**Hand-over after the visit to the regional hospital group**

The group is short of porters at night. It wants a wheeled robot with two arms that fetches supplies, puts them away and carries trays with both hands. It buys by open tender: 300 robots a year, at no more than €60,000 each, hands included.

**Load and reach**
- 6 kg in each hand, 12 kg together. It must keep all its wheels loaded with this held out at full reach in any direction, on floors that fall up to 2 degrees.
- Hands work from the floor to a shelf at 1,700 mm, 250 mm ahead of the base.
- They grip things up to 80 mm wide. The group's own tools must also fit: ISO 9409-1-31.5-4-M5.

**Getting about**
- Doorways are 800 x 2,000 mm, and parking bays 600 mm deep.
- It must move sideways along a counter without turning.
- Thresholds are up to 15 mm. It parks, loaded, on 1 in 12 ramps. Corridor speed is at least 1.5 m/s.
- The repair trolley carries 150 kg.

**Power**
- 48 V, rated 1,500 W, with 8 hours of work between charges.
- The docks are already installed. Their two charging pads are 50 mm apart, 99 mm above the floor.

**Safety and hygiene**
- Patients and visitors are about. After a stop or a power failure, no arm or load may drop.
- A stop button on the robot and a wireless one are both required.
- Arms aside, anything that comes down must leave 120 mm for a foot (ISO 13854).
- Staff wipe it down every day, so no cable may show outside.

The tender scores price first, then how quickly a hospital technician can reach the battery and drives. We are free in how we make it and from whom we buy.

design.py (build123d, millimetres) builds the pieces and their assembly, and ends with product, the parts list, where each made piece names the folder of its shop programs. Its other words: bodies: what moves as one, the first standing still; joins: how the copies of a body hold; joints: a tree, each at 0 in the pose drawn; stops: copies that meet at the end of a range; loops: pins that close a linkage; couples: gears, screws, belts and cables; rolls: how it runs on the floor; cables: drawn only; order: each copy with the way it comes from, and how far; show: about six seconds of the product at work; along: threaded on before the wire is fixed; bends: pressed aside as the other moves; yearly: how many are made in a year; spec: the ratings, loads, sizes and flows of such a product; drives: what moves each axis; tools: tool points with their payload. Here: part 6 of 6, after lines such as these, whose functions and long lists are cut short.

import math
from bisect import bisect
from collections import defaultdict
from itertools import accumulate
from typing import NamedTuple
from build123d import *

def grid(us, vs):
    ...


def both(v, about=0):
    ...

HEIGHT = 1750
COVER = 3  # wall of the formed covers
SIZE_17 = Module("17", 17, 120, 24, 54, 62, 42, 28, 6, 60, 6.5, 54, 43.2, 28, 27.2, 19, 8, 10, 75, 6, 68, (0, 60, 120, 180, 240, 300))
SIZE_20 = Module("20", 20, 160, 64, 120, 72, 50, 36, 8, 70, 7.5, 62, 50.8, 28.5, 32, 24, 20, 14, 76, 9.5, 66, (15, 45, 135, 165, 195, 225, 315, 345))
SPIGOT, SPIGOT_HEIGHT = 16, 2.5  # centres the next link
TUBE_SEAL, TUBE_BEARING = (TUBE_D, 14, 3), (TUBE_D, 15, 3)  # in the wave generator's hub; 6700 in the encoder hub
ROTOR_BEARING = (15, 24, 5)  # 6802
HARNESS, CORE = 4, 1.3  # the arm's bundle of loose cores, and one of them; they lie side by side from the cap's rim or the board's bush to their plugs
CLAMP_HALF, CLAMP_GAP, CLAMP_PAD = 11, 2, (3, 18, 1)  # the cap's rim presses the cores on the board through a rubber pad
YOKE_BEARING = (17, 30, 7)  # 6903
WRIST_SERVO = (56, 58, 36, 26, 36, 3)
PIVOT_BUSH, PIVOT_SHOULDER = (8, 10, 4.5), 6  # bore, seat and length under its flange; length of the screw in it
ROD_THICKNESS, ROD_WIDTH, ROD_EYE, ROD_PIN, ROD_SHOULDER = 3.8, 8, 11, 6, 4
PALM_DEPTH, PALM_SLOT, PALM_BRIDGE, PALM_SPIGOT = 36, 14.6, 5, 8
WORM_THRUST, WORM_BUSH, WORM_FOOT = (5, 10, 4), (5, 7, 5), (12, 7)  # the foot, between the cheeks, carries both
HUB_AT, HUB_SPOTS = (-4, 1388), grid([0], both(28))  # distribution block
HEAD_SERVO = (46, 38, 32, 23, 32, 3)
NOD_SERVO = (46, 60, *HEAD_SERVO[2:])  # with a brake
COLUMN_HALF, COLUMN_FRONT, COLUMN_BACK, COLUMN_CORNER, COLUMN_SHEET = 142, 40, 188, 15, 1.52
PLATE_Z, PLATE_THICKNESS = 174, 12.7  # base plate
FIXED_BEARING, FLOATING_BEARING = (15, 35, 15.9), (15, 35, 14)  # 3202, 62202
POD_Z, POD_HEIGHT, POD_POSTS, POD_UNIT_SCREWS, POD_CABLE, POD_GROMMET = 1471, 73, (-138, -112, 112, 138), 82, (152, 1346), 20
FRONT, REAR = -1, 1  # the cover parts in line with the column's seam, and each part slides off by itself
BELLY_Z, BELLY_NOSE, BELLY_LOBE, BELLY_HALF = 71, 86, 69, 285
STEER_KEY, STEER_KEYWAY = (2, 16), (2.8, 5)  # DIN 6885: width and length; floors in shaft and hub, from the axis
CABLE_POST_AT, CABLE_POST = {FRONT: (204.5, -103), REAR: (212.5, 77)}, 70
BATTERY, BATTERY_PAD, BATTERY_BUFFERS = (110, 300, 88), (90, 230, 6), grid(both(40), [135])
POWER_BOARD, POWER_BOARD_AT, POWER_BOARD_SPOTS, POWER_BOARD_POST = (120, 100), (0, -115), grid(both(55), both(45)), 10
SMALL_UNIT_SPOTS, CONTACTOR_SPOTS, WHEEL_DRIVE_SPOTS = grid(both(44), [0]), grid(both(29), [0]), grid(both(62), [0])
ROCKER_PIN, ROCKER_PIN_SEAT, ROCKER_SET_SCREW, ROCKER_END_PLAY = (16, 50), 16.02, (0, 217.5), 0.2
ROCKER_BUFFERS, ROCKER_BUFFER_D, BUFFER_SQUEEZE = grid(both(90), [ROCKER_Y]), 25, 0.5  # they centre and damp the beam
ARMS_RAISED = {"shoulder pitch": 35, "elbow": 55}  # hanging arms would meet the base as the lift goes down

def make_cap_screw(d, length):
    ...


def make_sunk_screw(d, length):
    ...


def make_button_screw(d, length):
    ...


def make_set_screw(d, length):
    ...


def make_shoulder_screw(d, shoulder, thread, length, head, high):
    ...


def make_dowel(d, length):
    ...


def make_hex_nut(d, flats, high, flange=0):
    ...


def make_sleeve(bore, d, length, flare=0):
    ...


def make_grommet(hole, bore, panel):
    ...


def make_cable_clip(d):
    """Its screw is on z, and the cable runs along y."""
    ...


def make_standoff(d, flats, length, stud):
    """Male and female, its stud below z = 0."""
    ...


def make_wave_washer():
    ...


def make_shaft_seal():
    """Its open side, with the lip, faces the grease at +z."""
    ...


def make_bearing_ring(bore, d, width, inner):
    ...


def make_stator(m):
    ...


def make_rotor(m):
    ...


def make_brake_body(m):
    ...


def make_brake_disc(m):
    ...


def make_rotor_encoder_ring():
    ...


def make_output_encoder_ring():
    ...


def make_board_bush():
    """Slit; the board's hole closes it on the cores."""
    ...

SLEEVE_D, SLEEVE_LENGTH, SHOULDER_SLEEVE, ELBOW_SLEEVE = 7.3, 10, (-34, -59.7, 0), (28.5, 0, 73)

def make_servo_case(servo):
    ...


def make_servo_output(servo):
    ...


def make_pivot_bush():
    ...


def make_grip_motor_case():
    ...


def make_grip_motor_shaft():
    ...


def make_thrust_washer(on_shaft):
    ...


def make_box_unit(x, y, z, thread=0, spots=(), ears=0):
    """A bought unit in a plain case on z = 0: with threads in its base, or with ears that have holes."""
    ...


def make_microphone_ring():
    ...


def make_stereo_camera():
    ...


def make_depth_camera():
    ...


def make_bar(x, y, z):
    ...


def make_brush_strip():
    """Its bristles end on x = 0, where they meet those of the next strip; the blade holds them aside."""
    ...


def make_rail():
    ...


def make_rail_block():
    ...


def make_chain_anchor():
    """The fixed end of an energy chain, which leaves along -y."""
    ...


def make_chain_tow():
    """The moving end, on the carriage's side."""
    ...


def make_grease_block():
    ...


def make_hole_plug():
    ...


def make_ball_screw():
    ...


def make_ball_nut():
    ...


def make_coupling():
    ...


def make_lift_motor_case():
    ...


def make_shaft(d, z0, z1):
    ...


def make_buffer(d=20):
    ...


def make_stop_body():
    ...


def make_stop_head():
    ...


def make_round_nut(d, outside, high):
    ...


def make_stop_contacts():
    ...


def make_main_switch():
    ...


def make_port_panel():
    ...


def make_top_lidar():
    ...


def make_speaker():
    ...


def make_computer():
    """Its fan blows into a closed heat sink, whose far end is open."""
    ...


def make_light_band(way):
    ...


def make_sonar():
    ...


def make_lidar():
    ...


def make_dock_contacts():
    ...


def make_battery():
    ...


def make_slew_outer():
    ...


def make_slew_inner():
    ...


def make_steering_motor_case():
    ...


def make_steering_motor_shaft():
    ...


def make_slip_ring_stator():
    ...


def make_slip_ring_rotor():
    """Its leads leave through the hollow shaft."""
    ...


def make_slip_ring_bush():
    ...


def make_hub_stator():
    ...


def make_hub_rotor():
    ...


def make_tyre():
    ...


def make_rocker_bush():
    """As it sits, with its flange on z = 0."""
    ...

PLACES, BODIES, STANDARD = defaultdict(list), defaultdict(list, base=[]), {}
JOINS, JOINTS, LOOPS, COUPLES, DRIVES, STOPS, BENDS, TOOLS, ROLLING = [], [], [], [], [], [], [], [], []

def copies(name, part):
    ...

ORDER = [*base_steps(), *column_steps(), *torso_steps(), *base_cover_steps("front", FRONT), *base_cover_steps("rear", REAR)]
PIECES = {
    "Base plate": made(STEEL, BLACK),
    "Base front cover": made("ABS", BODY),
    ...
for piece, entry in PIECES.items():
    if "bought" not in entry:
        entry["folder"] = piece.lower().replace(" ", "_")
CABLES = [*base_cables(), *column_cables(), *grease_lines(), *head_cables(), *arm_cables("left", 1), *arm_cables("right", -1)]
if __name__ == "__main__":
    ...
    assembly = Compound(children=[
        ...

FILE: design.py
        *copies("Stator 20", make_stator(SIZE_20)),  # Stator 20
        *copies("Rotor 20", make_rotor(SIZE_20)),  # Rotor 20
        *copies("Brake", make_brake_body(SIZE_17)),  # Brake
        *copies("Brake disc", make_brake_disc(SIZE_17)),  # Brake disc
        *copies("Brake 20", make_brake_body(SIZE_20)),  # Brake 20
        *copies("Brake disc 20", make_brake_disc(SIZE_20)),  # Brake disc 20
        *copies("Rotor encoder ring", make_rotor_encoder_ring()),  # Rotor encoder ring
        *copies("Output encoder ring", make_output_encoder_ring()),  # Output encoder ring
        *copies("Shaft seal", make_shaft_seal()),  # Shaft seal
        *copies("Wave washer", make_wave_washer()),  # Wave washer
        *copies("Bearing 6700 outer ring", make_bearing_ring(*TUBE_BEARING, False)),  # Bearing 6700 outer ring
        *copies("Bearing 6700 inner ring", make_bearing_ring(*TUBE_BEARING, True)),  # Bearing 6700 inner ring
        *copies("Bearing 6802 outer ring", make_bearing_ring(*ROTOR_BEARING, False)),  # Bearing 6802 outer ring
        *copies("Bearing 6802 inner ring", make_bearing_ring(*ROTOR_BEARING, True)),  # Bearing 6802 inner ring
        *copies("Bearing 6903 outer ring", make_bearing_ring(*YOKE_BEARING, False)),  # Bearing 6903 outer ring
        *copies("Bearing 6903 inner ring", make_bearing_ring(*YOKE_BEARING, True)),  # Bearing 6903 inner ring
        *copies("Bearing 62202 outer ring", make_bearing_ring(*FLOATING_BEARING, False)),  # Bearing 62202 outer ring
        *copies("Bearing 62202 inner ring", make_bearing_ring(*FLOATING_BEARING, True)),  # Bearing 62202 inner ring
        *copies("Bearing 3202 outer ring", make_bearing_ring(*FIXED_BEARING, False)),  # Bearing 3202 outer ring
        *copies("Bearing 3202 inner ring", make_bearing_ring(*FIXED_BEARING, True)),  # Bearing 3202 inner ring
        *copies("Wrist actuator case", make_servo_case(WRIST_SERVO)),  # Wrist actuator case
        *copies("Wrist actuator output", make_servo_output(WRIST_SERVO)),  # Wrist actuator output
        *copies("Neck actuator case", make_servo_case(HEAD_SERVO)),  # Neck actuator case
        *copies("Neck actuator output", make_servo_output(HEAD_SERVO)),  # Neck actuator output
        *copies("Nod actuator case", make_servo_case(NOD_SERVO)),  # Nod actuator case
        *copies("Nod actuator output", make_servo_output(NOD_SERVO)),  # Nod actuator output
        *copies("Pivot bush", make_pivot_bush()),  # Pivot bush
        *copies("Shoulder screw 8, thread lock", make_shoulder_screw(PIVOT_BUSH[0], PIVOT_SHOULDER, 5, 5, 12, 2)),  # Shoulder screw 8, thread lock
        *copies("Shoulder screw 6, thread lock", make_shoulder_screw(ROD_PIN, ROD_SHOULDER, 4, 5, 9, 2)),  # Shoulder screw 6, thread lock
        *copies("Grip motor", make_grip_motor_case()),  # Grip motor
        *copies("Grip motor shaft", make_grip_motor_shaft()),  # Grip motor shaft
        *copies("Worm bush", make_sleeve(WORM_BUSH[0] + 0.05, WORM_BUSH[1] + 0.04, WORM_BUSH[2])),  # Worm bush
        *copies("Thrust bearing seat washer", make_thrust_washer(False)),  # Thrust bearing seat washer
        *copies("Thrust bearing shaft washer", make_thrust_washer(True)),  # Thrust bearing shaft washer
        *copies("Cable bush 16", make_sleeve(11, SPIGOT - 0.05, 5, 2)),  # Cable bush 16
        *copies("Cable bush 10", make_sleeve(6, 9.95, 5, 1)),  # Cable bush 10
        *copies("Grommet", make_grommet(POD_GROMMET, POD_GROMMET - 4, COLUMN_SHEET)),  # Grommet
        *copies("Cable clip 4", make_cable_clip(4)),  # Cable clip 4
        *copies("Cable clip 5", make_cable_clip(5)),  # Cable clip 5
        *copies("Board bush", make_board_bush()),  # Board bush
        *copies("Cable sleeve", make_sleeve(HARNESS, SLEEVE_D, SLEEVE_LENGTH, 1)),  # Cable sleeve
        *copies("Cable pad", make_bar(*CLAMP_PAD)),  # Cable pad
        *copies("Stereo camera", make_stereo_camera()),  # Stereo camera
        *copies("Depth camera", make_depth_camera()),  # Depth camera
        *copies("Microphone array", make_microphone_ring()),  # Microphone array
        *copies("Distribution block", make_box_unit(40, 70, 12, 3, HUB_SPOTS)),  # Distribution block
        *copies("Rail", make_rail()),  # Rail
        *copies("Rail block", make_rail_block()),  # Rail block
        *copies("Ball screw", make_ball_screw()),  # Ball screw
        *copies("Ball nut", make_ball_nut()),  # Ball nut
        *copies("Grease distributor", make_grease_block()),  # Grease distributor
        *copies("Hole plug", make_hole_plug()),  # Hole plug
        *copies("Chain anchor", make_chain_anchor()),  # Chain anchor
        *copies("Chain tow", make_chain_tow()),  # Chain tow
        *copies("Lock nut", make_round_nut(15, 26, 8)),  # Lock nut
        *copies("Coupling", make_coupling()),  # Coupling
        *copies("Lift motor", make_lift_motor_case()),  # Lift motor
        *copies("Lift motor shaft", make_shaft(14, -35, 40)),  # Lift motor shaft
        *copies("Buffer", make_buffer()),  # Buffer
        *copies("Brush strip", make_brush_strip()),  # Brush strip
        *copies("Lamp strip", make_bar(5, 190, 2)),  # Lamp strip
        *copies("Light band front", make_light_band(FRONT)),  # Light band front
        *copies("Light band rear", make_light_band(REAR)),  # Light band rear
        *copies("Stop button", make_stop_body()),  # Stop button
        *copies("Stop button head", make_stop_head()),  # Stop button head
        *copies("Stop button nut", make_round_nut(22, 29, 5)),  # Stop button nut
        *copies("Stop contacts", make_stop_contacts()),  # Stop contacts
        *copies("Main switch", make_main_switch()),  # Main switch
        *copies("Main switch nut", make_hex_nut(16, 19, 3)),  # Main switch nut
        *copies("Reset button", make_main_switch()),  # Reset button
        *copies("Reset button nut", make_hex_nut(16, 19, 3)),  # Reset button nut
        *copies("Port panel", make_port_panel()),  # Port panel
        *copies("Top lidar", make_top_lidar()),  # Top lidar
        *copies("Computer", make_computer()),  # Computer
        *copies("Radio stop receiver", make_box_unit(150, 76, 30, 4, grid(both(POD_UNIT_SCREWS), [0]), 3)),  # Radio stop receiver
        *copies("Speaker", make_speaker()),  # Speaker
        *copies("Pod post", make_standoff(4, 7, POD_HEIGHT - COVER, 8)),  # Pod post
        *copies("Belly post", make_standoff(4, 7, PLATE_Z - BELLY_Z - COVER, 8)),  # Belly post
        *copies("Board post", make_standoff(3, 5.5, POWER_BOARD_POST, 6)),  # Board post
        *copies("Cable post", make_standoff(4, 7, CABLE_POST, 8)),  # Cable post
        *copies("Battery", make_battery()),  # Battery
        *copies("Battery pad", make_bar(*BATTERY_PAD)),  # Battery pad
        *copies("Contactor", make_box_unit(44, 44, 58, 4, CONTACTOR_SPOTS, 3)),  # Contactor
        *copies("Safety relay", make_box_unit(74, 50, 28, 4, SMALL_UNIT_SPOTS, 3)),  # Safety relay
        *copies("Converter 24 V", make_box_unit(74, 50, 28, 4, SMALL_UNIT_SPOTS, 3)),  # Converter 24 V
        *copies("Converter 12 V", make_box_unit(74, 50, 28, 4, SMALL_UNIT_SPOTS, 3)),  # Converter 12 V
        *copies("Braking clamp", make_box_unit(74, 50, 28, 4, SMALL_UNIT_SPOTS, 3)),  # Braking clamp
        *copies("Sensor hub", make_box_unit(74, 50, 28, 4, SMALL_UNIT_SPOTS, 3)),  # Sensor hub
        *copies("Wheel drive", make_box_unit(110, 70, 33, 4, WHEEL_DRIVE_SPOTS, 3)),  # Wheel drive
        *copies("Sonar", make_sonar()),  # Sonar
        *copies("Lidar", make_lidar()),  # Lidar
        *copies("Dock contacts", make_dock_contacts()),  # Dock contacts
        *copies("Slewing ring outer", make_slew_outer()),  # Slewing ring outer
        *copies("Slewing ring inner", make_slew_inner()),  # Slewing ring inner
        *copies("Steering motor", make_steering_motor_case()),  # Steering motor
        *copies("Steering motor shaft", make_steering_motor_shaft()),  # Steering motor shaft
        *copies("Slip ring stator", make_slip_ring_stator()),  # Slip ring stator
        *copies("Slip ring rotor", make_slip_ring_rotor()),  # Slip ring rotor
        *copies("Slip ring bush", make_slip_ring_bush()),  # Slip ring bush
        *copies("Rocker bush", make_rocker_bush()),  # Rocker bush
        *copies("Rocker buffer", make_buffer(ROCKER_BUFFER_D)),  # Rocker buffer
        *copies("Rocker pin", make_dowel(*ROCKER_PIN)),  # Rocker pin
        *copies("Key", make_bar(STEER_KEY[0], *STEER_KEY)),  # Key
        *copies("Hub motor stator", make_hub_stator()),  # Hub motor stator
        *copies("Hub motor rotor", make_hub_rotor()),  # Hub motor rotor
        *copies("Tyre", make_tyre()),  # Tyre
        *copies("Rear hub motor stator", make_hub_stator()),  # Rear hub motor stator
        *copies("Rear hub motor rotor", make_hub_rotor()),  # Rear hub motor rotor
        *copies("Rear tyre", make_tyre()),  # Rear tyre
        *copies("Axle nut", make_hex_nut(12, 18, 12, 26)),  # Axle nut
        *copies("Dowel 3x8", make_dowel(3, 8)),  # Dowel 3x8
        *copies("Dowel 4x14", make_dowel(4, 14)),  # Dowel 4x14
        *copies("Dowel 4x36", make_dowel(4, PALM_DEPTH)),  # Dowel 4x36
        *copies("Dowel 5x8", make_dowel(5, 8)),  # Dowel 5x8
        *copies("Button screw M4x8", make_button_screw(4, 8)),  # Button screw M4x8
        *copies("Button screw M4x16, thread lock", make_button_screw(4, 16)),  # Button screw M4x16, thread lock
        *copies("Cap screw M2.5x30, thread lock", make_cap_screw(2.5, 30)),  # Cap screw M2.5x30, thread lock
        *copies("Cap screw M2.5x35, thread lock", make_cap_screw(2.5, 35)),  # Cap screw M2.5x35, thread lock
        *copies("Cap screw M3x6, thread lock", make_cap_screw(3, 6)),  # Cap screw M3x6, thread lock
        *copies("Cap screw M3x10, thread lock", make_cap_screw(3, 10)),  # Cap screw M3x10, thread lock
        *copies("Cap screw M3x12, thread lock", make_cap_screw(3, 12)),  # Cap screw M3x12, thread lock
        *copies("Cap screw M3x14, thread lock", make_cap_screw(3, 14)),  # Cap screw M3x14, thread lock
        *copies("Cap screw M3x16, thread lock", make_cap_screw(3, 16)),  # Cap screw M3x16, thread lock
        *copies("Cap screw M3x30, thread lock", make_cap_screw(3, 30)),  # Cap screw M3x30, thread lock
        *copies("Cap screw M3x40, thread lock", make_cap_screw(3, 40)),  # Cap screw M3x40, thread lock
        *copies("Cap screw M4x10, thread lock", make_cap_screw(4, 10)),  # Cap screw M4x10, thread lock
        *copies("Cap screw M4x14, thread lock", make_cap_screw(4, 14)),  # Cap screw M4x14, thread lock
        *copies("Cap screw M4x20, thread lock", make_cap_screw(4, 20)),  # Cap screw M4x20, thread lock
        *copies("Cap screw M4x35", make_cap_screw(4, 35)),  # Cap screw M4x35
        *copies("Cap screw M5x10, thread lock", make_cap_screw(5, 10)),  # Cap screw M5x10, thread lock
        *copies("Cap screw M5x12, thread lock", make_cap_screw(5, 12)),  # Cap screw M5x12, thread lock
        *copies("Cap screw M5x14, thread lock", make_cap_screw(5, 14)),  # Cap screw M5x14, thread lock
        *copies("Cap screw M5x16, thread lock", make_cap_screw(5, 16)),  # Cap screw M5x16, thread lock
        *copies("Cap screw M5x20, thread lock", make_cap_screw(5, 20)),  # Cap screw M5x20, thread lock
        *copies("Cap screw M5x25, thread lock", make_cap_screw(5, 25)),  # Cap screw M5x25, thread lock
        *copies("Cap screw M5x35, thread lock", make_cap_screw(5, 35)),  # Cap screw M5x35, thread lock
        *copies("Cap screw M6x20, thread lock", make_cap_screw(6, 20)),  # Cap screw M6x20, thread lock
        *copies("Cap screw M8x30, thread lock", make_cap_screw(8, 30)),  # Cap screw M8x30, thread lock
        *copies("Set screw M3x3, thread lock", make_set_screw(3, 3)),  # Set screw M3x3, thread lock
        *copies("Set screw M3x4, thread lock", make_set_screw(3, 4)),  # Set screw M3x4, thread lock
        *copies("Set screw M6x12, thread lock", make_set_screw(6, 12)),  # Set screw M6x12, thread lock
        *copies("Sunk screw M3x8", make_sunk_screw(3, 8)),  # Sunk screw M3x8
        *copies("Sunk screw M3x8, zinc", make_sunk_screw(3, 8)),  # Sunk screw M3x8, zinc
        *copies("Sunk screw M3x8, thread lock", make_sunk_screw(3, 8)),  # Sunk screw M3x8, thread lock
        *copies("Sunk screw M3x10", make_sunk_screw(3, 10)),  # Sunk screw M3x10
        *copies("Sunk screw M3x10, thread lock", make_sunk_screw(3, 10)),  # Sunk screw M3x10, thread lock
        *copies("Sunk screw M3x12", make_sunk_screw(3, 12)),  # Sunk screw M3x12
        *copies("Sunk screw M3x12, thread lock", make_sunk_screw(3, 12)),  # Sunk screw M3x12, thread lock
        *copies("Sunk screw M4x10", make_sunk_screw(4, 10)),  # Sunk screw M4x10
        *copies("Sunk screw M4x12", make_sunk_screw(4, 12)),  # Sunk screw M4x12
        *copies("Sunk screw M8x30", make_sunk_screw(8, 30)),  # Sunk screw M8x30
        *copies("Sunk screw M8x30, thread lock", make_sunk_screw(8, 30)),  # Sunk screw M8x30, thread lock
    ])

REACH = {f"{side} {joint}": value for side in ("left", "right") for joint, value in {**ARMS_RAISED, "shoulder swing": 15, "shoulder roll": 8, "forearm twist": 20, "grip": 1100}.items()}
SPREAD = {f"{end} {side} steering": 180 for end in ("front", "rear") for side in ("left", "right")}
product = {
    "name": "UniX AI Panther wheeled dual-arm robot",
    "yearly": 300,
    "pieces": {**PIECES, **STANDARD},
    "bodies": dict(BODIES),
    "joins": JOINS,
    "joints": JOINTS,  # each range is that of one axis alone; the controller keeps links apart
    "stops": STOPS,
    "bends": [[f"Brush strip-{k + 1}", "Carriage-1"] for k in range(len(PLACES["Brush strip"]))] + BENDS,
    "loops": LOOPS,
    "couples": COUPLES,
    "drives": DRIVES,  # 6 kg leave elbow and wrist within rated in any pose; an arm held level asks 73 N m of its shoulder, 1.1 of rated and 0.6 of peak, and then rests on its brakes
    # The lift's drive stops and backs off at 150 N more than the weight that it carries, and creeps over the last 50 mm at each end.
    # Wheels tucked in, the robot stands to 10.5 degrees with its arms down and to 8 with them held forward; it spreads its wheels before it takes up a load.
    # Then it stands to 10.5 degrees with 12 kg on level forearms, to 7.5 (1.3 m/s2) with 12 kg on level arms, and to 4.7 (65 mm, 91 N m) in the worst pose, with the shoulders swung forward too.
    # The arms are held to poses whose centre of mass lies inside the triangle of front wheels and rocker pin; beyond it the base leans on to a heel of the rocker beam.
    # From the joints' angles and currents and the tilt sensor, the controller lets the base move only while the centre of mass lies 100 mm or more inside the wheels.
    # A stop is a ramp of 1.7 s: 1.2 m/s2 from 2 m/s. Sideways, or with a load held out, the controller allows 0.5 m/s
    "tools": TOOLS,
    "rolls": {"along": [0, -1, 0], "wheels": ROLLING},
    "cables": CABLES,
    "order": ORDER,
    "show": [
        {"move": {"roll": 300, "head yaw": 35}, "seconds": 0.9},
        {"move": {**SPREAD, **REACH}, "seconds": 1.1},
        {"move": {"lift": -450, "head pitch": 30, "head yaw": 0}, "seconds": 1.2},
        {"move": {"left grip": -150, "right grip": -150}, "seconds": 0.5},
        {"move": {"lift": 0, "head pitch": 5}, "seconds": 1.2},
        {"move": {"left elbow": 90, "right shoulder pitch": 70, "right shoulder roll": 35, "right shoulder swing": 0}, "seconds": 0.7},
        {"move": {"left arm twist": -20, "left forearm twist": 100, "left wrist roll": 25, "left wrist pitch": -35, "right arm twist": 30, "right wrist roll": -25,
                  "right wrist pitch": 45, "right grip": 900, "head yaw": -30}, "seconds": 1},
    ],
    "spec": {"size": [703, 456, HEIGHT], "grams": 120000, "volts": 48, "watts": 1500, "run_hours": 8},
}
